**Background**

Sign makers, schools and small workshops cut and engrave acrylic, plywood, leather and card. They need an enclosed CO2 laser cutter and engraver that stands in an ordinary workroom and is used without goggles. We are a sheet-metal machine builder and plan 500 machines a year.

**Goals**

- Working field 900 x 600 mm, with an 80 W CO2 laser.
- Engraving at 900 mm/s or more along the field's long side and 350 mm/s along the short side.
- Work from thin sheet up to 200 mm high. Changing between these takes less than 30 s.
- Work of 40 kg, spread over the field. Under it, the gap between nozzle and work varies by no more than 0.5 mm.
- Boards of the 1,000 mm stock width, up to 20 mm thick and longer than the machine, can be worked in sections.
- Covers opened daily need no more than 80 N at the handle.

**Constraints**

- Laser class 1 to EN 60825-1 with all covers in place. Opening a cover on to the beam stops the laser without help from software.
- Floor space 1,700 mm wide and 1,350 mm deep; height 1,350 mm with everything shut.
- No more than 350 kg; two people can move it across a level floor.
- Supply 230 V, 1,200 W at most. Chiller, air pump and extractor stand outside and have their own supply.
- Connections: 150 mm exhaust hose, 8 mm bore water hoses, 6 mm air tube.
- Works cost about €4,500.
- No single tool may cost more than €3,000. Our milling machines take parts up to 600 mm long, so nothing the size of the product can be machined as a whole.

## Design

**What the numbers ask for**

The moving parts split into two kinds. The optics are light and fast, and the work is heavy and slow. I allow 24 kg for the bed, so the lift carries (24 + 40) x 9.81 = 630 N. The head should weigh about 0.7 kg and the gantry about 6 kg; all three masses are estimates.

**Where the light and the work go**

| Choice | Taken | Rejected, and why |
|---|---|---|
| Motion | Optics move, work lies still | A table moving both ways sweeps 2 x 900 = 1,800 mm, over the 1,700 mm limit |
| Laser | Glass tube, 80 x 1,250 mm | A radio-frequency metal tube lasts longer but costs several times as much, which the cost aim rules out |
| Tube's place | Across a rear bay | On the gantry, its water and 18 kV would run through a moving chain |
| Work height | Bed moves | Lifting the head 200 mm means lifting the whole light path |
| Short-side drive | One motor and a cross shaft | Two motors need a second driver, and a lost step skews the gantry |
| Lift | Four trapezoidal screws | Ball screws run back under load and need a brake |

Two towers flank the bay. The right one holds the electronics, and both hold the lift screws. Light leaves the tube at the left, turns at a fixed mirror, runs forward to a mirror on the gantry, then across to the head. Its path to the head varies from about 0.5 to 2.0 m, so the spot changes a little over the field. That is the price of still work.

**The fast axis**

The beam is a 28 x 28 mm hollow aluminium profile, with one 15 mm miniature guide on its front. The belt returns through the hollow. A closed-loop stepper turns a 24-tooth pulley of 3 mm pitch, 72 mm a turn, so 1,000 mm/s is 833 rpm. I count on a third of its 2 N m there: 0.67 / 0.0115 = 58 N, or 55 N after losses. Head, belt and rotor act like about 1.1 kg. At 20 m/s² they need 22 N.

Reaching 900 mm/s takes 0.9² / (2 x 20) = 20 mm at each end. Full speed therefore holds over the middle 860 mm.

**One motor, two side belts**

A second motor of the same type drives the cross shaft through 24 : 60 teeth, giving 135 N at 400 mm/s. Gantry, head and rotor act like about 8.5 kg and need 43 N at 5 m/s². The large pulley sits at the shaft's middle, so both halves twist alike. The shafts are 14 mm, with 12 mm ends in 6001 bearings.

The welded frame is too long to machine, so it can't line up the rails. Each rail stands on two feet with 7 mm holes for M5 screws, which gives 1 mm each way to set the rails parallel. The right belt clamp slides in slots to square the gantry.

**A bed that stays flat**

One 3 N m stepper turns four Tr20 x 4 screws through an endless belt at 2 : 1. At half torque and 28 % screw efficiency the lift gives 2π x 1.5 x 2 x 0.28 / 0.004 = 1,300 N against 630 N. The screws hold the bed with the power off.

The honeycomb lies on 25 aluminium blades, 4 x 30 mm. Each takes 400 / 25 = 16 N over 702 mm and sags 0.15 mm. A plain 30 x 30 x 2 mm cross tube under their ends would sag 0.40 mm with its 200 N, and the sum misses 0.5 mm. So the slotted comb that spaces the blades becomes a web, 70 mm deep, welded to the tube. The tube's sag falls to 0.10 mm. The lift arms reach 159 mm out to the screws, and 100 N of work on each bends the tube another 0.08 mm. The work alone thus bends the bed by about 0.33 mm, and the bed's own weight adds to that. With honeycomb and blades, 12 kg, it comes to 0.33 x 52 / 40 = 0.43 mm. Blades 25 mm deep would sag 0.26 mm, and the whole bed 0.44 x 51 / 40 = 0.56 mm, which misses 0.5 mm.

**Keeping the light in**

Nine coded magnetic switches watch the lid (two), front door, four side doors, tube cover and drawer. They open a safety relay, which drops the contactor of the laser and motor supplies and opens the laser supply's protection loop. The stop button has its own relay and contactor. A water switch sits in the same protection loop.

The lower side doors need switches as much as the upper ones: stray light can reach both through the slots for the lift belt and the bed's arms, and a key lock doesn't stop the laser. The red pointer shows through the clear window, where 5 mW would break class 1. It gives 0.3 mW, under the class's 0.39 mW.

With power on, the axes could crush a hand under the open lid, so the motors have none until every switched cover is shut. The touch probe on the head does the focusing with the lid down. X and Y lose their place without power, and so does the lift if it is cut off while moving. Before a job goes on, the controller therefore lowers the bed 50 mm, so that the head clears anything higher than the nozzle, and homes X and Y. A lift that was cut off homes first, on its switch at the bottom. How far X and Y coast when the lid is opened is to be tested; if a hand can get there first, the lid needs a lock that holds until they stand still.

Long boards pass through slots of 1,010 x 28 mm in the front door and both rear walls. Their top edge is 4 mm above the focus. Screwed covers close them.

**Lid and front door**

The lid weighs about 18 kg, or 86 N m about its hinge. Two 600 N gas struts push on a 54 mm lever when it is shut, which is 65 N m at rated force and about 74 N m with their gas compressed. Fully open, their lever is 84 mm: 101 N m against 43 N m of weight. Pulling the lid down then takes 58 / 0.96 = 60 N, the worst point. The front door needs 21 N m, and three one-way torque hinges of 7 N m let it down gently. Pulling it open from shut takes those 21 N m and 13 N m for its magnetic catch, less about 4 N m of its own weight: 30 / 0.38 = 79 N.

**Pieces at 500 a year**

| Family | Material | Process, and what it asks |
|---|---|---|
| Frame, 40 x 40 x 2.5 mm | S235 tube | Sawn square, welded |
| Skins and walls, 1 to 2 mm | DC01 | Laser cut, bent; inside radius one thickness |
| Shelves and lift decks, 5 mm | S235 | Laser cut, tapped; the lift decks also bent, and only then drilled for the door switches, which sit close to the bend |
| Rails, beam, blades, forks, carriage, motor mount | 6063-T6 | Extruded and sawn, then holes and slots cut; constant sections, six small dies |
| Feet, bearing blocks, mirror posts, head | 6061-T6 | Milled from solid |
| Cross shafts | Stainless 303 | Turned, flats milled |
| Lens ring, nozzle | Brass | Turned |
| Tube cradles and straps | Acetal | Milled; they insulate |

Small extrusion dies should fit the tool limit, which their makers' prices have yet to show; moulds and casting dies don't. Guides, motors, screws, belts, optics, supplies and switches are bought.

**Wires, water and air**

One drag chain of 50 mm radius serves the gantry, ten times its 5 mm motor cable. A second, of 28 mm radius, takes air and two thin leads to the head. The tube's water inlet is in the rear bay, behind a 20 mm kerb with a drain, so a leak there can't reach the electronics.

**Building and service**

1. Weld and coat the frame; fit castors, services, lift and bed.
2. Set both rails, then let the screws' upper bushes find their place.
3. Lower in the short-side drive, then the gantry, which is built on the bench.
4. Fit head, tube and electronics plate.
5. Fit shells, decks, doors and lid; align the mirrors.

The lift pulleys hang below their decks, so the endless belt comes off downward. The tube cover is as wide as the cabinet, and the tube lifts straight out.

**Check against the brief**

| Target | Verdict |
|---|---|
| 900 x 600 mm, 80 W | Met: travels of 900 and 600 mm, 80 W tube |
| 900 and 350 mm/s | To be tested: geared for 1,000 and 400 mm/s |
| 200 mm work, under 30 s | Height met: 222 mm. Time to be tested: 200 mm takes 20 s at 10 mm/s, and homing and focusing once the lid is shut must fit into the other 10 s |
| 40 kg, gap within 0.5 mm | To be tested: about 0.43 mm with the bed's own weight. That leaves 0.07 mm for the flatness of honeycomb and bed frame and the rails' height, so their tolerances and any shims must be worked out first |
| 1,000 x 20 mm boards | Missed until they have their shields: they fit the 1,010 x 28 mm slots, but light gets out round them |
| 80 N at handles | To be tested: lid 60 N, but the front door about 79 N as its catch lets go; if it goes over, it needs a weaker catch than the 4 kg one |
| Class 1; covers stop the laser | Missed by the pass-through covers and the service hatch, which have no switches; the rest to be tested |
| 1,700 x 1,350 x 1,350 mm | Met: 1,505 x 1,191 x 1,214 mm over locks, exhaust spigot and lamp |
| 350 kg, movable by two | Met: about 310 kg, on four levelling castors |
| 230 V, 1,200 W | Not shown: supplies of 500 + 350 + 108 W, at 85 % efficiency, draw 1,130 W, but that efficiency is assumed; the draw at full load must be measured, and a thriftier supply chosen if it is over |
| Hoses | Met: 148 mm spigot, 8 mm tails, 6 mm union |
| Tool cost | Not costed: six small dies, no moulds; each die needs a price before it is ordered |
| 600 mm milling limit | Met: longest milled part 541 mm; the longer rails and beam are only drilled and tapped, in jigs |
| €4,500 | Not costed; glass tube, single short-side motor and open-loop lift motor serve it, but the whole parts list has to be priced before release |

Weak spots, of which I accept only the last: no switch watches the pass-through covers or the service hatch in the rear panel, which opens into the same bay, and the machine isn't class 1 with them off. They need coded switches in the guard circuit, and long boards need shields that close the slots round them and work the same switches. Still to be worked out are the shields' shape round boards of any thickness up to 20 mm, and places for the switches that suit both cover and shield, at the front on a moving door. The model that follows has neither switches nor shields there, and both hold up its release. The guides have no bellows and need wiping.

design.py (build123d, millimetres) builds the pieces and their assembly, and ends with product, the parts list, where each made piece names the folder of its shop programs. Its other words: bodies: what moves as one, the first standing still; joins: how the copies of a body hold; joints: a tree, each at 0 in the pose drawn; stops: copies that meet at the end of a range; loops: pins that close a linkage; couples: gears, screws, belts and cables; cables: drawn only; order: each copy with the way it comes from, and how far; show: about six seconds of the product at work; slings: cloth or cord fast to two bodies; carries: the load of its use; yearly: how many are made in a year; spec: the ratings, loads, sizes and flows of such a product; drives: what moves each axis; tools: tool points with their payload. Part 1 of 5:

FILE: design.py
"""Enclosed CO2 laser cutter, 900 x 600 mm, 80 W: cabinet, lid, lifting bed, Y rails, gantry, head, tube and controls."""
import math
from collections import defaultdict
from contextlib import contextmanager

from build123d import *


UP, DOWN, RIGHT, LEFT, BACK, FORE = (0, 0, 1), (0, 0, -1), (1, 0, 0), (-1, 0, 0), (0, 1, 0), (0, -1, 0)
CUT, SIDES, HAND = Mode.SUBTRACT, (-1, 1), {-1: "Left", 1: "Right"}

# Stock and fasteners
SHEET, WALL, BRACKET, PLATE, SHELF = 1.5, 2, 3, 4, 5  # skins, walls, brackets, plates, shelves; every bend has an inside radius of one thickness
CLEAR = {3: 3.4, 4: 4.5, 5: 5.5, 6: 6.6}  # ISO 273 clearance holes
PITCH = {3: 0.5, 4: 0.7, 5: 0.8, 6: 1, 8: 1.25, 12: 1.75}
CAP_HEAD = {3: (5.5, 2.5), 4: (7, 3), 5: (8.5, 4), 6: (10, 5)}  # ISO 4762 head and key
SINK = {3: (6.5, 3.5), 4: (8, 4.5)}  # counterbores
WASHER = {4: (4.3, 9, 0.8), 5: (5.3, 10, 1), 6: (6.4, 12, 1.6)}  # ISO 7089
LOCKING_NUT = {4: (7, 3.2, 5), 5: (8, 4.7, 6.2), 6: (10, 5.2, 7)}  # ISO 10511: flats, thread, height
CLINCH = {3: (4.2, 6.3, 1.5), 4: (5.4, 7.9, 2), 5: (6.4, 8.7, 2)}  # self-clinching nuts: hole, body, height
STANDOFF = {3: (4.2, 10), 4: (7.1, 6)}  # self-clinching standoffs: hole, length from the sheet's far face
RIVET_NUT = {4: (6, 6.9, 0.5, 8.7, 4.5), 5: (7, 7.9, 0.6, 9.8, 5.5)}  # blind rivet nuts: hole, head, its thickness, depth as set, thread
FINE, LEAD_IN = 0.75, 0.5  # pitch of the optical threads; chamfer at seats and shaft ends

# Cabinet
BAY, SIDE, FRONT, REAR = 594, 736, -533, 568  # inner and outer face of the side towers, and their ends
MID_Y = (FRONT + REAR) / 2
FACE_Y, WALL_Y = -505, 412  # front panel and rear wall of the work bay
TOP, RIM_Z, SHELF_Z, BEAM_SEAT = 1040, 1020, 870, 990.5
BASE_Z, LIFT_Z = 110, 510  # underside of the frame, top of the lift decks
TUBE, TUBE_WALL, SMALL_TUBE = 40, 2.5, 30
FRAME_X, FRAME_HALF = SIDE - SHEET - RIVET_NUT[5][2], (REAR - FRONT) / 2 - 3
POST_X, POST_Y = FRAME_X - TUBE / 2, [MID_Y + s * (FRAME_HALF - TUBE / 2) for s in SIDES]
FLOOR_Z, UNDER_SHELF, BACK_Y = BASE_Z + TUBE + SHEET, SHELF_Z - SHELF, MID_Y + FRAME_HALF
SIDE_TUBE_Z, SHELL_SCREW = (BASE_Z + TUBE / 2, UNDER_SHELF - TUBE / 2), FRAME_HALF - TUBE / 2
CASTOR_PLATE, CASTOR_PAD = 90, 12
DOOR_HOLE, DOOR_LAP, DOOR_DEEP, DOOR_Z = (980, 400), 12, 14, (356, 806)
LOCK_IN, DOOR_HINGES, DOOR_HINGE_Y, DOOR_OPEN = 25, 165, REAR - 6, 200  # the hinges stand on the shell's stiff corner
KNUCKLE, KNUCKLE_RISE = 30, 7.5
DECK_PLAY, SET_SLOT = 2.5, (9, 6.5)  # the top drops over the shells with this play all round, and is screwed through slots
DECK_X, DECK_Y = SIDE + DECK_PLAY + SHEET, (FRONT - DECK_PLAY - SHEET, 452)  # the tube cover laps their rear ends
SHELL_RIM, SHELL_RIM_END, DECK_SCREWS = 20, 355, [(724, -330), (724, 230)]
OPENING, LEDGE_Y, RIM_OUT, REAR_LEDGE = 576, -410, 600, 12
BAFFLE_Z, SILL = 920, 8  # the rim hangs this far down behind the air intake, so that no light gets out
TAB_X, TAB_Y, TAB_LONG, LID_SWITCH_X = 571, -325, 44, 586
RIM_BUFFERS, BUFFER_HIGH = [(-585, -398), (0, -428), (585, -398)], 4
LIGHT_SCREW, LIGHT_Y, SIDE_LIGHT = 168, -429, 625
SLOT, SLOT_Z, SLOT_COVER, SLOT_COVER_Z = (1010, 28), 847, (1120, 110), (853, 813)  # pass-through for 1000 x 20, its top 4 above the focus; inner and outer cover
SLOT_SCREWS = [(x, -47) for x in (-530, 0, 530)], [(-530, -47), (0, -47), (530, -47), (-530, 42), (530, 42)]
BOW_COVER, BOW_COVER_SCREWS = (534, 810, 895), [(-520, SLOT_Z), (520, SLOT_Z), (-180, 820), (180, 820), (0, 885)]  # the pass-through's cover on the front door: half width, from, to
COVER_SCREWS, REAR_PANEL_TOP = [(665, 890), (665, 1005)], 894  # the tube cover's, in each shell
HATCH, HATCH_AT, HATCH_LAP = (500, 170), (60, 645), 20  # to the flow switch, valves and hoses
HATCH_SCREWS = [(x * (HATCH[0] + HATCH_LAP) / 2, z * (HATCH[1] + HATCH_LAP) / 2) for x in (-1, 0, 1) for z in SIDES]
EXHAUST, EXHAUST_Z = 148, 330  # spigot for 150 mm hose
FUNNEL, FUNNEL_Y, FUNNEL_Z, FUNNEL_SLOPE, FUNNEL_LEG = (660, 556), 30, 290, 35, 305
DRAWER, DRAWER_OUT, HANDLE = (610, 800, 135), 600, 128
GUIDE_Y, DRAWER_STOP = FACE_Y + 4 + DRAWER[1] / 2, (298, 100)  # the stop screws, from the middle of a guide and over the floor
BOW_HALF, BOW_END, BOW, BOW_Z = 590, -546, 34, (548, 965)  # the front door
INTAKE, INTAKES, INTAKE_PITCH, INTAKE_Y = (72, 6), 13, 91, (-537, -526)
BOW_R = (BOW_HALF**2 + BOW**2) / (2 * BOW)
FLAP_AXIS, FLAP_HINGES, FLAP_OPEN = (0, FACE_Y - KNUCKLE_RISE, BOW_Z[0] - KNUCKLE_RISE), (-520, 0, 520), 90
LEAF, LEAF_SCREWS = (60, 30, 3), [(-18, -20), (18, -20)]  # torque hinges
STAY_Y, STAY_Z, STAY_EYE, STAY_SPACER = (-526, -480), 830, 3, 6  # the stays' studs on the door and on the wall
PULL, PULL_DROP, RIB_Z = (100, 30), 40, SHELF_Z + 0.5  # the door's recessed grip and its middle rib
CATCH_X, FRONT_SWITCH_X, STRIKE_Y, CATCH, CATCH_HOLES = 7, 59, -440, (58, 16, 15), 46
SWITCH, SWITCH_HOLES, SWITCH_OFF = (44, 20, 9), 23, 4  # flat proximity switch
GUARD, GUARD_OFF, KEEPER = 16, 7, (36, 12, 7)  # coded guard switches: their height, the tapped kind's offset, and their magnets
SIDE_SWITCH, COVER_SWITCH, Z_SWITCH, DRAWER_SWITCH = (722, -445), (480, 541.5), (263, 543), (200, 308)
LOWER_SWITCH_X = 719  # the lower side doors' switches stand further in, off the bend of the lift decks
DRAWER_LEAD, WALL_HOLE = (FACE_Y + 16, DRAWER_SWITCH[1] - GUARD_OFF), 12
LOOM_AT, CROSS_HOLE, SERVICE_HOLE = (684.5, 325), (508, 174), (480, 640)  # cable ways
WAYS, TRIM = {"Loom": (17, 150, 5), "Cross": (48, 34, 6), "Service": (90, 130, 12)}, 0.8  # their clear sizes and corners, inside an edge trim of this wall

# Lid and struts
LID_AXIS, LID_OPEN, LID_HINGES = (0, 420, RIM_Z + KNUCKLE_RISE), 60, 531
LID_HALF, LID_Y, LID_SKIN, LID_TUBE, LID_NOSE = 590, (DECK_Y[0], LID_AXIS[1] - KNUCKLE_RISE + 1), 1, (40, 15, 1.2), 45  # the nose ends a finger's gap of 30 above the front door
HINGE_VENTS = [(s * x, 1000) for s in SIDES for x in (505, 528)]
PANE, PANE_Y, PANE_LAP, RETAINER_SCREWS = (980, 756, 4), -11, 20, (-470, -300, 0, 300, 470)
RETAINER, RETAINER_NOTCH = 1000, (22, 272)
STRUT_X, STRUT_FOOT, STRUT_HEAD, STUD_RISE = 559.4, (348, 980), (-14, 1014), 11  # the head as it lies with the lid shut; the struts then bear 74 of its 86 N m, and all of it from 7 degrees up
LUG, LUG_SCREW, STRUT_PLATE, STUD_THREAD = 5, 30, 6, 12.5  # the struts' lugs on the lid and brackets on the frame
HANDLE_DROP, LID_FLAG, LID_FLAG_X, LID_BAR_Y = 20, (36, 19), 556.5, -414
STRUT_ROD, STRUT_TUBE, STRUT_BODY, STRUT_STROKE, STRUT_SEAT = 8, 18, 222, 180, LID_HALF

HEAD_X, LENS_Y, LIGHT_Z, LIGHT_X = -207, -5, 975, -645
X_RANGE, Y_RANGE, Z_RANGE = (-450 - HEAD_X, 450 - HEAD_X), (-321, 279), (-220, 5)
Z_SPARE = 2  # from the ends of the lift's range to its hard stops

# Belts and pulleys: S3M on X and Y, HTD 5M on Z
BELT_WIDE, TEETH, Y_TEETH, Z_TEETH = 15, 24, 60, (16, 32)
BELT_FORM = {3: (0.54, 0.38, 1.08), 5: (1.1, 0.57, 2)}  # back and land from the pitch line, tooth height
PITCH_R, BELT_R, HUB_SCREW = TEETH * 3 / math.tau, 12, 13.5
CLAMP, CLAMP_HOLES, CLAMP_BITE = (28, 25.5, 6.5), (16, 20), 0.15
MOTOR, MOTOR_HOLES, MOTOR_PILOT, MOTOR_SHAFT, MOTOR_OFF = 56.4, 47.14, 38.1, 24, 23  # NEMA 23; its face stands MOTOR_OFF from the belt's middle
SERVO_LONG, STEPPER_LONG = 100, 112
BEARING, BEARING_LIP, BEARING_SEAT, JOURNAL, SHAFT_BAR = (12, 28, 8), 22, 28.01, 12.01, 14  # 6001 C3: the turning ring is tight on a journal of m5, the standing one slides in a bore of H7
GUIDE_PITCH, GUIDE_HIGH, BLOCK_HOLES = 40, 16, 25  # miniature guide 15
FORK_X, FORK_Z, FORK_GAP, FORK_CHEEK, FORK_EAR, FORK_SCREW, JACK = (-28, 16), (-24, 18), 11, 19, 32, (-8, 26), 15
FORK_ROOF, FORK_NOTCH, FORK_SLOT, AXLE = 4, (-10, 4.5), (18, 8.1), 7.97

# Y rails
RAIL_X, RAIL, RAIL_Y, FOOT = 597, (40, 41), (-435, 374), (56, 48, 8)
RAIL_Z, GUIDE_Z, Y_GUIDE, Y_GUIDE_MID, Y_BLOCK = SHELF_Z + FOOT[2], 898, 670, 20, 41
FOOT_SCREW, FOOT_HOLE, FOOT_BOLT, CORNER_SCREWS, Y_SWITCH = (30, 15), 7, 14, [(-16, 4), (16, 4)], (352, 903)
BELT_WAY, BUSH, BUSH_PLATE, BUSH_SCREW, CORNER_REBATE = (22, 30), 12, 22, 17, 8
CORNER, CORNER_AT, CORNER_PLUGS = (53, 52), (-5.5, 25), [(-22, 30), (13, 30)]  # the corner blocks, from the middle of the right rail's underside
GANTRY_Z = 921
BEAM_Z, SHAFT_Z = GANTRY_Z + PLATE, GANTRY_Z - BELT_R
SHAFT_Y, Y_IDLER, COUPLING_X, HALF_SHAFT = 450, -468, 65, 541
PILLOW, PILLOW_HIGH, PILLOW_FRONT, PILLOW_X, CHEEK_X = 12, 60, 22, (-575, -31, 575), 23
BLOCK_SCREWS, CHEEK_SCREWS, PILLOW_SINK, PILLOW_FLOOR = (22, 36), (22, 104), 9, 35  # behind the shaft, clear of the hinge beam
Y_MOTOR = (69.4, -8)  # from the cross shaft, for a belt of 270

# Gantry and head
BEAM_X = (-666, 567)  # on the left it runs on to the motor, so that the belt's pull goes past the second mirror's seat
BEAM_Y, BEAM_HIGH, X_GUIDE, BEAM_STOP, BEAM_STOP_X = (38, 66), 28, 970, (10, 16), -586
BEAM_WALLS = (5, 3, 6, 3)  # front, rear, floor and roof; the hollow is 1.5 wider each side than the pulleys let the belt wander
BELT_Y, X_GUIDE_Z, X_AXIS_Z = (sum(BEAM_Y) + BEAM_WALLS[0] - BEAM_WALLS[1]) / 2, BEAM_Z + BEAM_HIGH / 2, BEAM_Z - FORK_Z[0]
X_MOTOR, MOUNT_SCREW, MOUNT = -696, 20, (60, 7, 6)
BEAM_SCREWS = [(x, BELT_Y + y) for x in (-658, -640, -542, -528, 528, 542) for y in (-7, 7)]
SADDLE, SADDLE_SCREW, CLAMP_Y, COVER_SCREW = (10, 84), 33, 9, 21
SADDLE_X = RAIL_X - RAIL[0] / 2 - GUIDE_HIGH - SADDLE[0] / 2
TRAY_X, TRAY_WIDE, TRAY_Z, TRAY_SCREWS, TRAY_SCREW_Z, X_SWITCH = (-472, 493), 30, 938, (-440, -160, 160, 440), 928, (-492, 946)
SWITCH_WASHER = (3.2, 9, 1)  # DIN 7349 M3: two hold the X switch clear of the passing belt clamp
CHAIN_Y = BEAM_Y[1] + TRAY_WIDE / 2
LINK, LINK_HIGH, LINK_WALL, CHAIN_HOLES = 15, 14, 1.4, (11, 19)
X_CHAIN, X_LOOP = (18, 28, 9, 25), 180  # width, radius, links below and above; centre of the loop
Y_CHAIN, Y_LOOP, Y_CHAIN_X = (36, 50, 26, 12), -205, -702  # its radius is ten diameters of the motor's cable
Y_CHAIN_TOP, HANGER_SCREWS = SHELF_Z + LINK_HIGH + 2 * Y_CHAIN[1], [(X_MOTOR + x, BELT_Y + MOTOR_OFF - MOUNT[1] / 2) for x in (-10, 10)]
BOARD, BOARD_X, BOARD_SCREWS, BOARD_RISE, UNION_X = (70, 20, 1.6), -49, [(-6, -5.5), (30.5, -5.5)], STANDOFF[3][1] - SHEET, -132
SOCKET_X, LEAD_PADS, TIES = -24, [(30, 6), (30, 1.5)], (-578, -416)
CARRIAGE, CARRIAGE_CLAMP, FLAG_X, BRACKET_X, BRACKET_SCREWS = (80, 6, 4), 24, (-35.5, 24), -3, [(-7.5, 29), (1.5, 29)]
CARRIAGE_Y, CARRIAGE_TOP = BEAM_Y[0] - GUIDE_HIGH, X_AXIS_Z + BELT_R + CARRIAGE[2]
HEAD, HEAD_SPAN, HEAD_Z, HEAD_SCREW, BARREL, BARREL_SCREW_Z, APERTURE = 42, (-22, 20), (-50, 14), (15, -35, 2.5), 20, -40, 14
ADJUSTERS, PULL_SCREWS = [(-16, -16), (16, -16), (16, 16)], [(7, 16.5), (0, -17)]
TILT_Z, TILT_GAP, MIRROR, MIRROR_THREAD, POST, POST_SCREW = (-1.5, 6.5), 2, (25, 3), 26, (44, 8), 14
SEAT_Z, HEAD_SINK = TILT_Z[0] - TILT_GAP, 7.5
POST_Z, POST_WINDOW, HOLDER_LIP = TILT_Z[1] + TILT_GAP, 28, (23, 1)  # the posts stand behind their mirrors, whose lips pass a width of 14.8 at 45 degrees
FOCUS, NOZZLE_GAP, LENS, LENS_THREAD, LENS_TUBE, LENS_TUBE_Z = 50.8, 6, (20, 2), 21, 25, (-14, 12, 42)
PORT_Z, PORT_FLAT, PROBE_AT, PROBE_DROP, POINTER_BEND = -7, 11.5, (16, -26), 3.5, 17
LENS_NECK, LENS_BORE = BARREL - 0.06, 16
NOZZLE_LONG = FOCUS - NOZZLE_GAP + LENS_TUBE_Z[0] - WALL

# Bed and lift
TABLE, TABLE_Y, TABLE_Z, CELL = (1000, 730, 22), -10, 855, 14
BLADE, BLADES, BLADE_PITCH = (4, 30, 720), 25, 38
COMB_WEB, COMB_END, COMB_TAPER = 70, 20, 100  # a comb's depth under its slots, in the middle and over the lift arms
BED_Z = TABLE_Z - TABLE[2] - BLADE[1] - SMALL_TUBE
TABLE_PLAY, TABLE_STOP, TABLE_STOPS = 1, (30, 66), (440, 280)  # eight tabs stand 6 above the blades, round the honeycomb
BED_X, BED_LONG = (TABLE[0] - SMALL_TUBE) / 2 + TABLE_PLAY, TABLE[1] + 2 * TABLE_PLAY
LIFT_X, LIFT_Y = 645, (-350, 310)
SPINDLE, LEAD, LIFT_NUT = 20, 4, (52, 10, 32, 22)  # ISO 2904 Tr20 x 4, whose core of 15.5 is the bearing's shoulder; the nut's flange and body
ARM, ARM_SCREW, NUT_SCREW, BED_SLEEVE = (58, 8), 15, 21, 10
HOUSING, HOUSING_SCREW = (56, 5, 34, 12), 23
Z_BELT, Z_MOTOR, Z_IDLERS, Z_IDLER, Z_FOOT = LIFT_Z + SHELF - MOTOR_OFF, (-665, -20), [(-625, -62), (-625, 22)], 24, (-10, 42)
MAGNET, WORK = 0.6, 0.8
SIDE_SHEETS = [("Left", -245, -252, LEFT), ("Corner", -210, 158, LEFT), ("Right", 197, 197, RIGHT), ("Right", 197, -221, RIGHT)]  # the middle of each inner edge
REAR_SHEET, FRONT_SHEET, WORK_AT = (-11, -15), (17, -278), (-288, -145)
WORK_Z = TABLE_Z + 2 * MAGNET + WORK

# Tube bay, services and controls
LASER, LASER_X, LASER_Y, CRADLES = (80, 1250), 30, 505, (-330, 390)
CRADLE, CRADLE_R, CRADLE_FOOT, CRADLE_SCREW, STRAP_SCREW = (20, 57), 41.7, 68, (18, 903), 51
STAND, STAND_SCREW, STAND_SET = (30, 48), (19, 20), 3  # each cradle is set 3 either way: up by its wheel, sideways with its stand
WHEEL, WHEEL_OFF, CRADLE_Z = (24, 5, 12), -4, SHELF_Z + 9
LINER, NIPPLE, NIPPLE_AT, NIPPLE_RISE, HOSE_TAIL = 2, 9, (515, -582), (58, 30), 20  # the water's inlet, 80 clear of the anode, and its outlet
HOSE_BORE, HOSE_WALL = 8, 2  # silicone water hose 8 x 12
CAP_SKIRT, KERB_X, KERB_HIGH, DRAIN_AT = 22, 587, 20, (570, 530)
PEDESTAL, PEDESTAL_AT, PEDESTAL_SCREW = (48, 44), (LIGHT_X - 9, LASER_Y + 9), 38
BAY_HOLE = 20
BAY_HOLES = {"outlet": (LASER_X + NIPPLE_AT[1], 551), "inlet": (LASER_X + NIPPLE_AT[0], LASER_Y), "anode": (642, LASER_Y), "cathode": (-581, LASER_Y), "motor": (530, 455), "lamp": (-680, 551), "cover": (530, 546)}  # through the rear shelf, beside the pass-through
WATER_PORTS, AIR_PORT, FLOW_AT, VALVE_AT, HEAT_AT = [(-300, 560), (-250, 560)], (-350, 640), (-420, 730), (-480, 640), (120, 520)
INLET_AT, DATA_AT, INLET_HOLES, SERVICE_SCREWS = (650, 265), (650, 205), 40, [(0, -24), (0, 24)]  # inlet and socket open into the electrics' tower
WALL_EARTHS, DOOR_EARTH, LID_EARTH = {"inlet": (546, 325), "plate": (520, 265), "terminals": (497, 290)}, (480, (450, 712)), ((395, 1005), (-557, 355))  # weld studs
LID_LOOP = 15  # radius of the slack loop in the lid's earth lead: five diameters
KEYPAD_AT, STOP_AT, KEY_AT, RESET_AT, LAMP_AT = (668, -400), (668, -250), (668, -180), (668, -120), (-708, 400)
PANEL, PANEL_OFF, PANEL_Z, PANEL_SCREWS, DUCT_V, DUCT_SCREW, EARTH_AT = (924, 280), STANDOFF[4][1] - WALL, 298, (904, 250), 127, 400, (452, -100)
DUCT_SLOT = 10  # length of the fixing slots in a wire duct's floor
UNITS = {  # size, places on the electronics plate, and the way its two ears lie
    "Controller": ((135, 178, 35), [(-388, 0)], (0, 1)),
    "Motor driver": ((34, 118, 75), [(-292, 0), (-252, 0), (-212, 0)], (0, 1)),
    "Guard terminals": ((116, 24, 20), [(-250, 92)], (1, 0)),
    "Control supply": ((30, 129, 97), [(-165, 30)], (0, 1)),
    "Safety relay": ((22.5, 99, 90), [(-96, 30), (-126, 30)], (0, 1)),  # the first watches the stop button, the second the guards
    "Timer board": ((72, 50, 24), [(-132, -78)], (1, 0)),
    "Motor supply": ((115, 215, 30), [(-5, 0)], (1, 0)),
    "Contactor": ((45, 58, 57), [(98, 0), (98, 80)], (1, 0)),  # one for each safety relay
    "Mains terminals": ((42, 50, 30), [(98, -75)], (0, 1)),
    "Laser supply": ((280, 173, 97), [(285, 0)], (1, 0)),
}
STRIPS = {  # rows of screw terminals on each unit's face: u, v, poles, pitch
    "Controller": {"upper": (0, 80, 36, 3.5), "lower": (0, -80, 36, 3.5)},
    "Motor driver": {"signals": (0, 50, 6, 3.5), "encoder": (5, 22, 6, 3.5), "phases": (-5, -22, 4, 5), "supply": (10, -50, 2, 5)},
    "Guard terminals": {"loop": (0, 5, 32, 3.5), "doors": (7, -5, 8, 3.5)},
    "Control supply": {"mains": (-5, -56, 2, 5), "earth": (8, -56, 1, 5), "out": (0, -42, 8, 3.5)},
    "Safety relay": {"loop": (0, 42, 4, 5), "coil": (0, 28, 4, 5), "reset": (0, 14, 2, 5), "report": (0, -14, 2, 5), "enable": (0, -28, 2, 5), "supply": (0, -42, 2, 5)},
    "Timer board": {"upper": (0, 17, 18, 3.5), "lower": (0, -17, 18, 3.5)},
    "Motor supply": {"mains": (-35, -94, 2, 5), "earth": (-22, -94, 1, 5), "out": (20, -94, 6, 5)},
    "Contactor": {"line": (0, -24, 4, 9), "coil": (0, 0, 4, 5), "load": (0, 24, 4, 9)},
    "Mains terminals": {"live": (0, 17, 6, 6), "earth": (0, -17, 4, 6)},
    "Laser supply": {"mains": (-120, -76, 2, 5), "earth": (-109, -76, 1, 5), "cathode": (-100, -76, 1, 5), "control": (-75, -76, 4, 5), "protection": (-45, -76, 4, 5)},
}


# ---------------------------------------------------------------- features


def span(size, middle=0):
    return middle - size / 2, middle + size / 2


def corners(a, b, x=0, y=0):
    return [(u, v) for u in span(a, x) for v in span(b, y)]


def row(count, pitch, middle=0):
    return [middle + (k - (count - 1) / 2) * pitch for k in range(count)]


def guide_holes(length, middle=0):
    return row((length - 12) // GUIDE_PITCH + 1, GUIDE_PITCH, middle)


def facing(at, z=UP, x=None):
    """A place whose z axis points along z, and whose x axis along x."""
    return Location(Plane(at, x or (BACK if abs(Vector(z).X) > 0.5 else RIGHT), z))


def block(x, y, z, mode=Mode.ADD):
    with Locations((min(x), min(y), min(z))):
        Box(abs(x[1] - x[0]), abs(y[1] - y[0]), abs(z[1] - z[0]), align=Align.MIN, mode=mode)


def boss(d, points, way, length, mode=Mode.ADD):
    with Locations(*[Plane(p, z_dir=way) for p in points]):
        Cylinder(d / 2, length, align=(Align.CENTER, Align.CENTER, Align.MIN), mode=mode)


def drill(d, points, way, depth):
    boss(d, points, way, depth, CUT)


def tapped(size, points, way, depth):
    """Blind threads; the tap drill runs three pitches further."""
    drill(size, points, way, depth)
    drill(size - PITCH[size], points, way, depth + 3 * PITCH[size])


def counterbore(size, points, way, depth):
    drill(CLEAR[size], points, way, depth)
    drill(SINK[size][0], points, way, SINK[size][1])


def seat(d, at, way, depth):
    """A bore with its lead-in."""
    drill(d, [at], way, depth)
    with Locations(Plane(at, z_dir=way)):
        Cone(d / 2 + LEAD_IN, d / 2, LEAD_IN, align=(Align.CENTER, Align.CENTER, Align.MIN), mode=CUT)


def prism(plane, outline, depth, radius=0, mode=Mode.ADD):
    with BuildSketch(plane) as shape:
        with BuildLine():
            Polyline(*outline, close=True)
        make_face()
        if radius:
            fillet(shape.vertices(), radius)
    extrude(shape.sketch, depth, dir=plane.z_dir, mode=mode)


def pad(plane, size, depth, radius, points=((0, 0),), mode=Mode.ADD):
    with BuildSketch(plane) as shape:
        with Locations(*points):
            RectangleRounded(size[0], size[1], radius)
    extrude(shape.sketch, depth, mode=mode)


def slots(plane, long, wide, points, depth, turn=0):
    with BuildSketch(plane) as shape:
        with Locations(*points):
            SlotOverall(long, wide, rotation=turn)
    extrude(shape.sketch, depth, mode=CUT)


def hexagon(across, z, high, mode=Mode.ADD):
    with BuildSketch(Plane.XY.offset(z)) as shape:
        RegularPolygon(across / 2, 6, major_radius=False)
    extrude(shape.sketch, high, mode=mode)


def turned(profile, mode=Mode.ADD):
    """A body of revolution about z, from (radius, z) points."""
    with BuildSketch(Plane.XZ) as half:
        with BuildLine():
            Polyline(*profile, close=True)
        make_face()
    revolve(half.sketch, Axis.Z, mode=mode)


def round_bar(d, long):
    r, z = d / 2, long / 2
    turned([(0, -z), (r - LEAD_IN, -z), (r, LEAD_IN - z), (r, z - LEAD_IN), (r - LEAD_IN, z), (0, z)])


def box_tube(plane, wide, high, wall, long):
    with BuildSketch(plane) as section:
        RectangleRounded(wide, high, 2 * wall)
        RectangleRounded(wide - 2 * wall, high - 2 * wall, wall, mode=CUT)
    extrude(section.sketch, long / 2, both=True)


def flange(a, b, out, toward, t, high, angle=90, wider=0, splay=0):
    """A bend and its leg on the edge a-b of the sheet's inner face; high is the leg's outside size. Gives the leg's inner face, x running away from the bend."""
    a, b, out, toward = map(Vector, (a, b, out, toward))
    along, sin, cos = (b - a).normalized(), math.sin(math.radians(angle)), math.cos(math.radians(angle))
    with BuildSketch(Plane(a + toward * t, out, out.cross(toward))) as bend:
        with BuildLine():
            inner, outer = CenterArc((0, 0), t, -90, angle), CenterArc((0, 0), 2 * t, -90, angle)
            Line(inner @ 0, outer @ 0)
            Line(inner @ 1, outer @ 1)
        make_face()
    extrude(bend.sketch, (b - a).length, dir=along)
    face = Plane((a + b) / 2 + out * t * sin + toward * t * (1 - cos), out * cos + toward * sin, out * sin - toward * cos)
    half, leg = (b - a).length / 2 + wider, high - 2 * t
    prism(face, [(0, -half), (leg, -half - splay), (leg, half + splay), (0, half)], t)
    return face


def pan(x, y, t, way, left=0, right=0, fore=0, back=0):
    """A sheet with its outer face on z = 0 and rims of the given heights, which rise (way 1) or hang (way -1); x and y are outside sizes."""
    x0, x1, y0, y1 = x[0] + 2 * t * bool(left), x[1] - 2 * t * bool(right), y[0] + 2 * t * bool(fore), y[1] - 2 * t * bool(back)
    z, wider = way * t, (t - 0.2) * bool(left and right and fore and back)
    block((x0, x1), (y0, y1), (0, z))
    for high, a, b, out in ((left, (x0, y0), (x0, y1), LEFT), (right, (x1, y0), (x1, y1), RIGHT), (fore, (x0, y0), (x1, y0), FORE), (back, (x0, y1), (x1, y1), BACK)):
        if high:
            flange((*a, z), (*b, z), out, (0, 0, way), t, high, wider=wider)


def cable_way(name, at, depth):
    wide, high, radius = WAYS[name]
    pad(Plane.XY, (wide + 2 * TRIM, high + 2 * TRIM), depth, radius + TRIM, [at], CUT)


def switch_holes(x, y, along_x=True):
    return [(x + d, y) if along_x else (x, y + d) for d in span(SWITCH_HOLES)]


def mirror_place(x, y, back):
    """The face of an upright mirror; z runs out of its back."""
    return facing((x, y, LIGHT_Z), back, Vector(UP).cross(Vector(back)))


def post_screws(place):
    return [tuple((place * Pos(u, 0, POST_Z + POST[1] / 2)).position)[:2] for u in (-POST_SCREW, POST_SCREW)]


MIRROR_1, MIRROR_2 = mirror_place(LIGHT_X, LASER_Y, (-1, 1, 0)), mirror_place(LIGHT_X, LENS_Y, (-1, -1, 0))
MIRROR_3 = facing((0, 0, 0), (1, 0, 1), (-1, 0, 1))  # in the head
POINTER_REACH = (FOCUS + LENS_TUBE_Z[0] + POINTER_BEND - 2 * WALL) * math.cos(math.radians(45)) + 2 * WALL  # from the focus to the top of its tab
POINTER = facing((0, 0, -FOCUS - LENS_TUBE_Z[0] + WALL), (1, 0, 1), BACK) * Pos(0, 0, POINTER_REACH)
Y_CHAIN_SCREWS = [[(Y_CHAIN_X, Y_LOOP + links * LINK + d) for d in CHAIN_HOLES] for links in Y_CHAIN[2:]]


# ---------------------------------------------------------------- frame and cabinet (upright panels are drawn flat, y being the height)


def make_side_tube():
    with BuildPart() as p:
        box_tube(Plane.XZ, TUBE, TUBE, TUBE_WALL, 2 * FRAME_HALF)
        drill(RIVET_NUT[5][0], [(TUBE / 2, s * SHELL_SCREW, 0) for s in SIDES], LEFT, TUBE_WALL)
    return p.part


def make_cross_tube():
    with BuildPart() as p:
        box_tube(Plane.YZ, TUBE, TUBE, TUBE_WALL, 2 * POST_X - TUBE)
    return p.part


def make_post():
    with BuildPart() as p:
        box_tube(Plane.XY, TUBE, TUBE, TUBE_WALL, SIDE_TUBE_Z[1] - SIDE_TUBE_Z[0] - TUBE)
    return p.part


def make_hinge_beam():
    with BuildPart() as p:
        box_tube(Plane.YZ, SMALL_TUBE, SMALL_TUBE, WALL, 2 * LID_HALF)
        drill(CLEAR[4], [(x, -SMALL_TUBE / 2, z - RIM_Z + SMALL_TUBE / 2) for x, z in HINGE_VENTS], BACK, WALL)
    return p.part


def make_castor_plate():
    with BuildPart() as p:
        pad(Plane.XY, (CASTOR_PLATE, CASTOR_PLATE), CASTOR_PAD, 8)
        drill(12, [(0, 0)], UP, CASTOR_PAD)
    return p.part


def make_floor():
    with BuildPart() as p:
        block(span(2 * FRAME_X - 1), (FACE_Y + WALL, BACK_Y), (0, SHEET))
        for x in span(2 * POST_X):
            for y in POST_Y:
                block(span(TUBE + 2, x), span(TUBE + 2, y), (0, SHEET), CUT)
    return p.part


def make_inner_wall():  # slots for the bed's arms and the lift belt; through them the exhaust also draws cooling air over the electronics
    (a, b), (c, d), low, high = span(ARM[0] + 10, LIFT_Y[0]), span(ARM[0] + 10, LIFT_Y[1]), Z_BELT - 13, BED_Z + Z_RANGE[1] + Z_SPARE
    with BuildPart() as p:
        block((FACE_Y, BACK_Y), (FLOOR_Z, UNDER_SHELF), (0, WALL))
        block((FRONT + 2, FACE_Y), (BASE_Z, RIM_Z - 1), (0, WALL))
        prism(Plane.XY, [(a, low), (d, low), (d, high), (c, high), (c, low + 26), (b, low + 26), (b, high), (a, high)], WALL, 5, CUT)
        cable_way("Cross", CROSS_HOLE, WALL)
        cable_way("Service", SERVICE_HOLE, WALL)
        drill(STANDOFF[4][0], corners(*PANEL_SCREWS, MID_Y, PANEL_Z), UP, WALL)
        drill(CLINCH[3][0], switch_holes(*Z_SWITCH, False), UP, WALL)
        drill(5, [(STAY_Y[1], STAY_Z)], UP, WALL)
        drill(WALL_HOLE, [DRAWER_LEAD], UP, WALL)
    return p.part


def lift_deck(side):  # the pulleys hang under it, so that the endless belt comes off downward
    x = sorted((side * (BAY + WALL), side * FRAME_X))
    with BuildPart() as p:
        pan(x, (POST_Y[0] + TUBE / 2, POST_Y[1] - TUBE / 2), SHELF, -1, left=28 * (side < 0), right=28 * (side > 0))
        drill(BEARING_LIP, [(side * LIFT_X, y) for y in LIFT_Y], DOWN, SHELF)
        drill(5, [(side * LIFT_X, y + s * HOUSING_SCREW) for y in LIFT_Y for s in SIDES], DOWN, SHELF)
        cable_way("Loom", (side * LOOM_AT[0], LOOM_AT[1]), -SHELF)
        drill(3, switch_holes(side * LOWER_SWITCH_X, SIDE_SWITCH[1], False), DOWN, SHELF)  # once the deck is bent
        if side > 0:
            drill(BAY_HOLE, [BAY_HOLES["anode"]], DOWN, SHELF)
        else:
            drill(CLEAR[6], Z_IDLERS, DOWN, SHELF)
            pad(Plane.XY, (62, 56), -SHELF, 3, [Z_MOTOR], CUT)
            drill(5, [(Z_MOTOR[0] + Z_FOOT[0], Z_MOTOR[1] + s * Z_FOOT[1]) for s in SIDES], DOWN, SHELF)
    return p.part


def make_left_lift_deck():
    return lift_deck(-1)


def make_right_lift_deck():
    return lift_deck(1)


def make_side_shelf():  # turned over for the left side
    with BuildPart() as p:
        block((BAY, FRAME_X - 0.4), (FACE_Y + 1, WALL_Y), (0, SHELF))
        drill(SPINDLE + 3, [(LIFT_X, y) for y in LIFT_Y], UP, SHELF)
        drill(5, [(x, y + s * v) for x, v in ((RAIL_X + FOOT_SCREW[0], FOOT_SCREW[1]), (LIFT_X, BUSH_SCREW)) for y in LIFT_Y for s in SIDES], UP, SHELF)
        cable_way("Loom", LOOM_AT, SHELF)
        drill(3, [(-x, y) for x, y in Y_CHAIN_SCREWS[0]] + switch_holes(*SIDE_SWITCH, False), UP, SHELF)
    return p.part


def pillow_middle(x):
    return x - math.copysign(PILLOW / 2, x)


PILLOW_SCREWS = [(pillow_middle(x), SHAFT_Y + y) for x in PILLOW_X for y in BLOCK_SCREWS] + [(pillow_middle(CHEEK_X), SHAFT_Y + y) for y in CHEEK_SCREWS]
STAND_SCREWS = [(x + CRADLE[0] / 2 + STAND_SCREW[0], LASER_Y + s * STAND_SCREW[1]) for x in CRADLES for s in SIDES]
WHEELS = [(x + WHEEL_OFF, LASER_Y) for x in CRADLES]
PEDESTAL_SCREWS = [(x, PEDESTAL_AT[1]) for x in span(2 * PEDESTAL_SCREW, PEDESTAL_AT[0])]


def make_rear_shelf():
    with BuildPart() as p:
        block(span(2 * FRAME_X - 1), (WALL_Y + WALL, BACK_Y), (0, SHELF))
        drill(5, PILLOW_SCREWS + STAND_SCREWS + PEDESTAL_SCREWS, UP, SHELF)
        drill(6, WHEELS, UP, SHELF)
        drill(16, [DRAIN_AT], UP, SHELF)
        drill(3, switch_holes(*COVER_SWITCH), UP, SHELF)
        drill(BAY_HOLE, BAY_HOLES.values(), UP, SHELF)
    return p.part


def make_shelf_kerb():  # welded tight all along: a leak drains into the work bay and never reaches the electrics' tower
    with BuildPart() as p:
        block((WALL_Y + WALL, BACK_Y), (0, KERB_HIGH), (0, BRACKET))
    return p.part


def make_rear_wall():  # its ledge laps under the lid
    ledge, bend = span(2 * OPENING - 1), RIM_Z - 2 * WALL
    with BuildPart() as p:
        block(span(2 * FRAME_X - 1), (UNDER_SHELF, RIM_Z - SHEET), (0, WALL))
        block(span(2 * BAY), (796, UNDER_SHELF), (0, WALL))
        block(span(2 * (STRUT_SEAT + STRUT_PLATE) + 1), (BEAM_SEAT, RIM_Z), (0, WALL), CUT)
        block(ledge, (BEAM_SEAT, bend), (0, WALL))
        flange(*[(x, bend, WALL) for x in ledge], BACK, UP, WALL, REAR_LEDGE)
        drill(CLEAR[4], HINGE_VENTS, UP, WALL)
        pad(Plane.XY, (20, 32), WALL, 3, [(s * RAIL_X, SHAFT_Z) for s in SIDES], CUT)
        pad(Plane.XY, SLOT, WALL, 3, [(0, SLOT_Z)], CUT)
        drill(20, [(LIGHT_X, LIGHT_Z)], UP, WALL)
        block((-SIDE, X_MOTOR + 34), (SHELF_Z + 12, X_AXIS_Z + 36), (0, WALL), CUT)  # the X motor passes here
        drill(CLINCH[4][0], [(x, SLOT_COVER_Z[0] + z) for x, z in SLOT_SCREWS[0]], UP, WALL)
    return p.part


def flat_cover(size, holes):
    with BuildPart() as p:
        pad(Plane.XY, size, SHEET, 3)
        drill(CLEAR[4], holes, UP, SHEET)
    return p.part


def make_inner_slot_cover():
    return flat_cover(SLOT_COVER, SLOT_SCREWS[0])


def make_outer_slot_cover():
    return flat_cover(SLOT_COVER, SLOT_SCREWS[1])


def make_service_hatch():
    return flat_cover([size + 2 * HATCH_LAP for size in HATCH], HATCH_SCREWS)


REAR_NUTS = [(x, SLOT_COVER_Z[1] + z) for x, z in SLOT_SCREWS[1]] + [(HATCH_AT[0] + x, HATCH_AT[1] + z) for x, z in HATCH_SCREWS]


def make_rear_panel():
    with BuildPart() as p:
        block(span(2 * (BAY + SHEET)), (BASE_Z, REAR_PANEL_TOP), (0, WALL))
        pad(Plane.XY, SLOT, WALL, 3, [(0, SLOT_Z)], CUT)
        pad(Plane.XY, HATCH, WALL, 10, [HATCH_AT], CUT)
        drill(EXHAUST - 2 * SHEET, [(0, EXHAUST_Z)], UP, WALL)
        drill(12.3, [*WATER_PORTS, AIR_PORT, HEAT_AT], UP, WALL)
        drill(CLINCH[4][0], REAR_NUTS, UP, WALL)
        pad(Plane.XY, (SWITCH[0] + 24, 60), WALL, 3, [(COVER_SWITCH[0], SHELF_Z + 30)], CUT)  # the interlock sees the tube cover through this notch
        drill(CLEAR[4], [(x + u, z + v) for x, z in (FLOW_AT, VALVE_AT) for u, v in SERVICE_SCREWS], UP, WALL)
    return p.part


def make_exhaust_spigot():
    with BuildPart() as p:
        boss(EXHAUST, [(0, 0)], UP, 40)
        drill(EXHAUST - 2 * SHEET, [(0, 0)], UP, 40)
    return p.part


def make_front_panel():
    with BuildPart() as p:
        pan(span(2 * BAY), (BASE_Z, BOW_Z[0] - 1), WALL, -1, back=20)
        pad(Plane.XY, (DRAWER[0] + 6, DRAWER[2] + 5), -WALL, 2, [(0, FLOOR_Z + DRAWER[2] / 2 + 1)], CUT)
        drill(CLINCH[5][0], [(x + u, FLAP_AXIS[2] + v) for x in FLAP_HINGES for u, v in LEAF_SCREWS], DOWN, WALL)
        drill(CLEAR[3], switch_holes(*DRAWER_SWITCH), DOWN, WALL)
    return p.part


FRONT_SWITCH = (FRONT_SWITCH_X, STRIKE_Y + SWITCH[1] / 2 + SWITCH_OFF)


def make_front_sill():  # flat, so that it clears the pass-through
    with BuildPart() as p:
        block(span(2 * BAY), (FACE_Y, STRIKE_Y - 7), (-SILL, 0))
        block((-240, 195), (STRIKE_Y - 7, STRIKE_Y + 21), (-SILL, 0))
        drill(3, switch_holes(*FRONT_SWITCH) + [(x, STRIKE_Y + CATCH[1] / 2) for x in span(CATCH_HOLES, CATCH_X)], DOWN, SILL)
    return p.part


def make_funnel():
    (x0, x1), (y0, y1) = span(FUNNEL[0]), span(FUNNEL[1])
    splay = (FUNNEL_LEG - 2 * SHEET) * math.cos(math.radians(FUNNEL_SLOPE))
    with BuildPart() as p:
        block((x0, x1), (y0, y1), (0, SHEET))
        pad(Plane.XY, (FUNNEL[0] - 80, FUNNEL[1] - 60), SHEET, 10, mode=CUT)
        for a, b, out in (((x0, y0), (x0, y1), LEFT), ((x1, y0), (x1, y1), RIGHT), ((x0, y0), (x1, y0), FORE), ((x0, y1), (x1, y1), BACK)):
            slope = flange((*a, SHEET), (*b, SHEET), out, UP, SHEET, FUNNEL_LEG, FUNNEL_SLOPE, splay=splay)
        with BuildSketch(slope):  # exhaust grille in the rear slope
            with Locations((FUNNEL_LEG / 2, 0)):
                Circle(7)
                for ring in range(1, 6):
                    with PolarLocations(17 * ring, 6 * ring):
                        Circle(7)
        extrude(amount=SHEET, mode=CUT)
    return p.part


def make_drawer_guide():  # its upper rim holds the drawer's tail down, and its slot ends the travel
    ends, top = span(DRAWER[1]), FUNNEL_Z - FLOOR_Z - 2 * SHEET
    with BuildPart() as p:
        pan(ends, (0, top), SHEET, 1, fore=22)
        flange(*[(x, top, 0) for x in ends], BACK, DOWN, SHEET, 18)
        slots(Plane.XY, 2 * (DRAWER_OUT - DRAWER_STOP[0]) + 4, 8, [(0, DRAWER_STOP[1])], SHEET)
    return p.part


def make_scrap_drawer():
    wide, long, high = DRAWER
    with BuildPart() as p:
        pan(span(wide), (0, long), SHEET, 1, high, high, high, high)
        drill(CLEAR[5], [(x, 0, high / 2) for x in span(HANDLE)], BACK, SHEET)
        drill(CLINCH[4][0], [(-wide / 2, GUIDE_Y + DRAWER_STOP[0] - FACE_Y, DRAWER_STOP[1])], RIGHT, wide)
    return p.part


def make_drawer_front():
    with BuildPart() as p:
        pad(Plane.XY, (DRAWER[0] + 40, DRAWER[2] + 30), SHEET, 6)
        drill(CLEAR[5], [(x, 0) for x in span(HANDLE)], UP, SHEET)
    return p.part


def make_idler_pad():
    high = SHAFT_Z + FORK_Z[0] - SHELF_Z
    with BuildPart() as p:
        block(span(40), span(2 * FORK_EAR + 6), (0, high))
        tapped(4, [(0, s * FORK_SCREW[1], high) for s in SIDES], DOWN, 9)
    return p.part


def make_strut_bracket():  # caps the hinge beam, so that the strut's push goes straight back to the hinges
    reach, ledge, top = WALL_Y - STRUT_FOOT[0], BEAM_SEAT - STRUT_FOOT[1], RIM_Z - SHEET - STRUT_FOOT[1]
    with BuildPart() as p:
        prism(Plane.XY, [(-12, -10), (30, -10), (reach, -25), (reach, ledge), (reach + WALL + SMALL_TUBE, ledge), (reach + WALL + SMALL_TUBE, top), (-12, top)], STRUT_PLATE)
        drill(CLEAR[6], [(0, 0)], UP, STRUT_PLATE)
    return p.part


def make_strut_spacer():
    long = STRUT_SEAT - STRUT_X - STUD_RISE
    with BuildPart() as p:
        round_bar(14, long)
        drill(6, [(0, 0, -long / 2)], UP, long)
    return p.part


def on_the_return(x, z):
    """A place on the right shell's rear face, as the shell is drawn; z points into the sheet."""
    return Plane((REAR, z, x - SIDE), UP, LEFT)


INLET_SCREWS = [(u, z) for x, z in (INLET_AT, DATA_AT) for u in span(INLET_HOLES, x)]


def side_shell(side):  # wraps a tower, and bears a deck on its rim; x is the machine's y
    deep, top = SIDE - BAY - WALL, TOP - 3 * SHEET
    with BuildPart() as p:
        pan((FRONT, REAR), (BASE_Z, top), SHEET, -1, left=deep, right=deep)
        flange((FRONT + 4, top, -SHEET), (SHELL_RIM_END, top, -SHEET), BACK, DOWN, SHEET, SHELL_RIM)
        pad(Plane.XY, DOOR_HOLE, -SHEET, 8, [(MID_Y, z) for z in DOOR_Z], CUT)
        drill(CLEAR[5], [(y, z) for y in span(2 * SHELL_SCREW, MID_Y) for z in SIDE_TUBE_Z], DOWN, SHEET)
        drill(CLINCH[5][0], [(y, TOP - SHEET, x - SIDE) for x, y in DECK_SCREWS], FORE, SHEET)
        drill(CLINCH[5][0], [on_the_return(*at).origin for at in COVER_SCREWS], LEFT, SHEET)
        if side > 0:
            pad(on_the_return(*INLET_AT), (27.5, 47.5), SHEET, 2, mode=CUT)  # IEC 60320 C14 inlet with switch and fuse
            drill(CLINCH[3][0], [on_the_return(*at).origin for at in INLET_SCREWS], LEFT, SHEET)
            drill(22.3, [on_the_return(*DATA_AT).origin], LEFT, SHEET)
        else:
            mirror(about=Plane.YZ, mode=Mode.REPLACE)
    return p.part


def make_side_shell():
    return side_shell(-1)


def make_right_side_shell():
    return side_shell(1)


def make_side_door():
    with BuildPart() as p:
        pan((-DOOR_HOLE[0] / 2 - DOOR_LAP, DOOR_HINGE_Y - KNUCKLE_RISE - MID_Y), span(DOOR_HOLE[1] + 2 * DOOR_LAP), SHEET, -1, *[DOOR_DEEP] * 4)
        with BuildSketch():  # two flats keep the cam lock from turning
            with Locations((LOCK_IN - DOOR_HOLE[0] / 2, 0)):
                Circle(19.2 / 2)
                Rectangle(20, 16.2, mode=Mode.INTERSECT)
        extrude(amount=-SHEET, mode=CUT)
        slots(Plane.XY, 70, 4, [(x, y) for x in row(6, 90) for y in row(5, 12)], -SHEET)
    return p.part


def make_magnet_pad():  # welded inside a guard, it takes the screws of a coded magnet
    with BuildPart() as p:
        pad(Plane.XY, KEEPER, BRACKET, 2)
        drill(3, switch_holes(0, 0), UP, BRACKET)
    return p.part


def make_rim():  # the front ledge and the two strips that the lid shuts on
    edge = LEDGE_Y - 2 * SHEET
    with BuildPart() as p:
        pan(span(2 * (BAY - DECK_PLAY)), (FACE_Y, edge), SHEET, -1, fore=RIM_Z - BAFFLE_Z)
        flange((2 - OPENING, edge, -SHEET), (OPENING - 2, edge, -SHEET), BACK, DOWN, SHEET, 12)
        for s in SIDES:
            block((s * OPENING, s * RIM_OUT), (FACE_Y + 10, WALL_Y), (-SHEET, 0))
            block((s * TAB_X, s * OPENING), span(TAB_LONG, TAB_Y), (-SHEET, 0))
            block((s * (OPENING - 2), s * OPENING), (edge - 2, edge), (-SHEET, 0), CUT)  # bend relief
            drill(CLEAR[3], switch_holes(s * LID_SWITCH_X, TAB_Y, False), DOWN, SHEET)
        drill(5.2, RIM_BUFFERS, DOWN, SHEET)
        drill(CLEAR[4], [(s * LIGHT_SCREW, LIGHT_Y) for s in SIDES], DOWN, SHEET)
    return p.part


def deck(side):
    with BuildPart() as p:
        pan(sorted((side * (BAY - 2), side * DECK_X)), DECK_Y, SHEET, -1, *[TOP - RIM_Z] * 3)
        slots(Plane.XY, *SET_SLOT, [(side * x, y) for x, y in DECK_SCREWS], -SHEET)
        drill(22.3, [STOP_AT, KEY_AT, RESET_AT] if side > 0 else [LAMP_AT], DOWN, SHEET)  # IEC 60947 22 mm holes
        if side > 0:
            block(span(3.2, KEY_AT[0]), (KEY_AT[1], KEY_AT[1] + 13), (-SHEET, 0), CUT)  # keeps the key switch from turning
            pad(Plane.XY, (60, 110), -SHEET, 4, [KEYPAD_AT], CUT)
            drill(CLEAR[3], [(KEYPAD_AT[0], y) for y in span(140, KEYPAD_AT[1])], DOWN, SHEET)
    return p.part


def make_left_deck():
    return deck(-1)


def make_right_deck():
    return deck(1)


def make_tube_cover():  # as wide as the cabinet, so that the tube lifts straight out
    half, back, top = DECK_X - 2 * SHEET, REAR + SHEET, TOP + SHEET
    with BuildPart() as p:
        pan(span(2 * half), (LID_AXIS[1] + 19, back), SHEET, -1, back=top - SHELF_Z + 1)
        flange(*[(x, LID_AXIS[1] + 19, -SHEET) for x in span(2 * LID_HALF)], FORE, DOWN, SHEET, top - RIM_Z)
        for s in SIDES:
            flange((s * half, DECK_Y[1] + DECK_PLAY, -SHEET), (s * half, REAR - 2, -SHEET), (s, 0, 0), DOWN, SHEET, top - RIM_Z)
            block((s * (half - 12), s * half), (REAR, back), (SHELF_Z - 1 - top, RIM_Z - top), CUT)  # the side door swings here
        slots(Plane.XZ.offset(-back), *SET_SLOT, [(s * x, z - top) for x, z in COVER_SCREWS for s in SIDES], SHEET)
    return p.part


def on_the_bow(x, z):
    """A place on the front door's face, as the door is drawn; z points out."""
    return Pos(0, BOW_R, z - BOW_Z[0]) * Rot(0, 0, math.degrees(math.asin(x / BOW_R))) * facing((0, -BOW_R, 0), FORE)


def bowed_sheet(r, half_width, low, high, hole):
    half = math.degrees(math.asin(half_width / BOW_R))
    with BuildSketch(Plane.XY.offset(low - BOW_Z[0])) as section:
        with BuildLine():
            outer, inner = [CenterArc((0, BOW_R), r - t, -90 - half, 2 * half) for t in (0, SHEET)]
            Line(inner @ 0, outer @ 0)
            Line(inner @ 1, outer @ 1)
        make_face()
    extrude(section.sketch, high - low)
    with Locations(*[on_the_bow(*at) for at in BOW_COVER_SCREWS]):
        Cylinder(hole / 2, 4 * SHEET, mode=CUT)

def make_front_door_skin():
    with BuildPart() as p:
        bowed_sheet(BOW_R, BOW_HALF, *BOW_Z, CLINCH[4][0])
        pad(Plane.XZ, PULL, -2 * SHEET, 4, [(0, BOW_Z[1] - BOW_Z[0] - PULL_DROP)], CUT)
        pad(Plane.XZ, SLOT, -BOW, 3, [(0, SLOT_Z - BOW_Z[0])], CUT)
    return p.part


def make_front_slot_cover():
    with BuildPart() as p:
        bowed_sheet(BOW_R + SHEET, *BOW_COVER, CLEAR[4])
    return p.part


def door_plate(t, back):
    with BuildSketch() as shape:
        Rectangle(2 * (BOW_HALF - SHEET), back - BOW_END + BOW, align=(Align.CENTER, Align.MIN))
        with Locations((0, BOW_R)):
            Circle(BOW_R - SHEET, mode=Mode.INTERSECT)
    extrude(shape.sketch, t)


def make_front_door_rib():  # the exhaust draws its air through these slots
    with BuildPart() as p:
        door_plate(SHEET, FACE_Y - 1)
        slots(Plane.XY, *INTAKE, [(x, y - BOW_END + BOW) for x in row(INTAKES, INTAKE_PITCH) for y in INTAKE_Y], SHEET)
    return p.part


FOOT_NUTS = [(x + u, FLAP_AXIS[1] + v - BOW_END + BOW) for x in FLAP_HINGES for u, v in LEAF_SCREWS]


def make_front_door_foot():  # takes the hinges' torque, and laps the front panel against stray light
    with BuildPart() as p:
        door_plate(BRACKET, FACE_Y + 12)
        drill(CLINCH[5][0], FOOT_NUTS, UP, BRACKET)
    return p.part


def make_front_door_cheek():
    with BuildPart() as p:
        block((0, FACE_Y - 1 - BOW_END - SHEET), (0, BOW_Z[1] - BOW_Z[0]), span(SHEET))
        drill(5, [(STAY_Y[0] - BOW_END - SHEET, STAY_Z - BOW_Z[0], -SHEET)], UP, 2 * SHEET)
    return p.part


def make_door_striker():  # its upright is left bare for the catch's magnet
    with BuildPart() as p:
        pan(span(44, CATCH_X), (-80, 0), SHEET, 1, back=12)
        block((CATCH_X, FRONT_SWITCH_X + 22), (-80, -2 * SHEET), (0, SHEET))
    return p.part


# ---------------------------------------------------------------- lid


def make_lid_skin():
    edge, nose = LID_SKIN + LID_TUBE[1], LID_NOSE - 2 * LID_SKIN
    with BuildPart() as p:
        pan(span(2 * LID_HALF), LID_Y, LID_SKIN, -1, edge, edge, nose, edge)
        flange(*[(x, LID_Y[0] + LID_SKIN, -nose) for x in span(2 * LID_HALF - 4)], DOWN, BACK, LID_SKIN, 8, 180)  # an open hem makes the nose blunt
        for s in SIDES:  # the hinges' eyes reach the frame through these notches
            block(span(3 * KNUCKLE + 10, s * (LID_HINGES - KNUCKLE / 2)), (LID_Y[1] - LID_SKIN, LID_Y[1]), (-edge, -7), CUT)
        pad(Plane.XY, (PANE[0] - 2 * PANE_LAP, PANE[1] - 2 * PANE_LAP), -LID_SKIN, 30, [(0, PANE_Y)], CUT)
        drill(CLEAR[5], [(x, LID_Y[0], -HANDLE_DROP) for x in span(HANDLE)], BACK, LID_SKIN)
    return p.part


def make_lid_side_tube():  # turned over for the left side
    with BuildPart() as p:
        box_tube(Plane.XZ, *LID_TUBE, LID_Y[1] - LID_Y[0] - 4.5)
        drill(RIVET_NUT[5][0], [(-LID_TUBE[0] / 2, y - sum(LID_Y) / 2, 0) for y in span(2 * LUG_SCREW, STRUT_HEAD[0])], RIGHT, LID_TUBE[2])
    return p.part


def make_lid_cross_tube():
    with BuildPart() as p:
        box_tube(Plane.YZ, LID_TUBE[0], LID_TUBE[1], SHEET, 2 * (LID_HALF - LID_SKIN - LID_TUBE[0]))
        drill(RIVET_NUT[4][0], [(x, -10, -LID_TUBE[1] / 2) for x in RETAINER_SCREWS], UP, SHEET)
    return p.part


LUG_SCREWS = [(s * LUG_SCREW, RIM_Z + BUFFER_HIGH + LID_TUBE[1] / 2 - STRUT_HEAD[1]) for s in SIDES]


def make_strut_lug():  # screwed to the inner side of the lid's frame
    half, level = LUG_SCREW + 9, LUG_SCREWS[0][1]
    with BuildPart() as p:
        prism(Plane.XY, [(-9, -10), (9, -10), (half, level - 10), (half, level + 7), (-half, level + 7), (-half, level - 10)], LUG, 3)
        drill(CLEAR[6], [(0, 0)], UP, LUG)
        drill(CLEAR[5], LUG_SCREWS, UP, LUG)
    return p.part


def make_lid_flag():  # brings a coded magnet down in front of a lid switch
    with BuildPart() as p:
        block(span(LID_FLAG[0]), (-LID_FLAG[1], 0), (0, BRACKET))
        fillet(p.edges().filter_by(Axis.Z).group_by(Axis.Y)[0], 2)
        drill(3, switch_holes(0, KEEPER[1] / 2 - LID_FLAG[1]), UP, BRACKET)
    return p.part


def make_handle_plate():  # backs the lid's thin nose
    with BuildPart() as p:
        pad(Plane.XY, (400, 30), BRACKET, 4)
        drill(CLEAR[5], [(x, 0) for x in span(HANDLE)], UP, BRACKET)
    return p.part


def make_pane_retainer():  # its rim squeezes the glazing channel by 0.4
    with BuildPart() as p:
        pan(span(RETAINER), (-25, 8), SHEET, 1, fore=10.4)
        drill(CLEAR[4], [(x, 0) for x in RETAINER_SCREWS], UP, SHEET)
        for s in SIDES:
            block(span(RETAINER_NOTCH[0], s * RETAINER_NOTCH[1]), (-25, 0), (7, 11), CUT)
    return p.part


# ---------------------------------------------------------------- bed and lift


def make_lift_housing():
    rim, thick, hub, high = HOUSING
    with BuildPart() as p:
        turned([(BEARING_LIP / 2, 0), (rim / 2, 0), (rim / 2, thick), (hub / 2, thick), (hub / 2, high - LEAD_IN), (hub / 2 - LEAD_IN, high), (BEARING_LIP / 2, high)])
        seat(BEARING_SEAT, (0, 0, high), DOWN, BEARING[2])
        drill(FOOT_HOLE, [(0, s * HOUSING_SCREW) for s in SIDES], UP, thick)  # wide: it finds its place under the nut with the bed down
    return p.part


def make_lift_arm():
    reach = LIFT_X - BED_X
    with BuildPart() as p:
        pad(Plane.XY, (reach + 48, ARM[0]), ARM[1], 6, [(-reach / 2, 0)])
        drill(LIFT_NUT[2] + 0.5, [(0, 0)], UP, ARM[1])
        drill(CLEAR[5], [(0, s * NUT_SCREW) for s in SIDES], UP, ARM[1])
        drill(6, [(-reach, s * ARM_SCREW) for s in SIDES], UP, ARM[1])
    return p.part


def make_lift_motor_bracket():  # pulled along its slots by the rim, it tensions the lift belt
    with BuildPart() as p:
        pan((-56, 30), span(2 * Z_FOOT[1] + 20), SHELF, 1, left=28)
        drill(MOTOR_PILOT + 0.4, [(0, 0)], UP, SHELF)
        drill(5, corners(MOTOR_HOLES, MOTOR_HOLES), UP, SHELF)
        slots(Plane.XY, CLEAR[5] + 6, CLEAR[5], [(Z_FOOT[0], s * Z_FOOT[1]) for s in SIDES], SHELF)
    return p.part


def make_bed_side_tube():
    with BuildPart() as p:
        box_tube(Plane.XZ, SMALL_TUBE, SMALL_TUBE, WALL, BED_LONG)
        drill(BED_SLEEVE + 0.1, [(0, y - TABLE_Y + s * ARM_SCREW, SMALL_TUBE / 2) for y in LIFT_Y for s in SIDES], DOWN, SMALL_TUBE)
    return p.part


def make_bed_sleeve():  # keeps a screw from crushing the tube; its weld is dressed flush
    with BuildPart() as p:
        boss(BED_SLEEVE, [(0, 0)], UP, SMALL_TUBE)
        drill(BED_SLEEVE - 2 * SHEET, [(0, 0)], UP, SMALL_TUBE)
    return p.part


def make_bed_cross_tube():
    with BuildPart() as p:
        box_tube(Plane.YZ, SMALL_TUBE, SMALL_TUBE, WALL, 2 * BED_X - SMALL_TUBE)
    return p.part
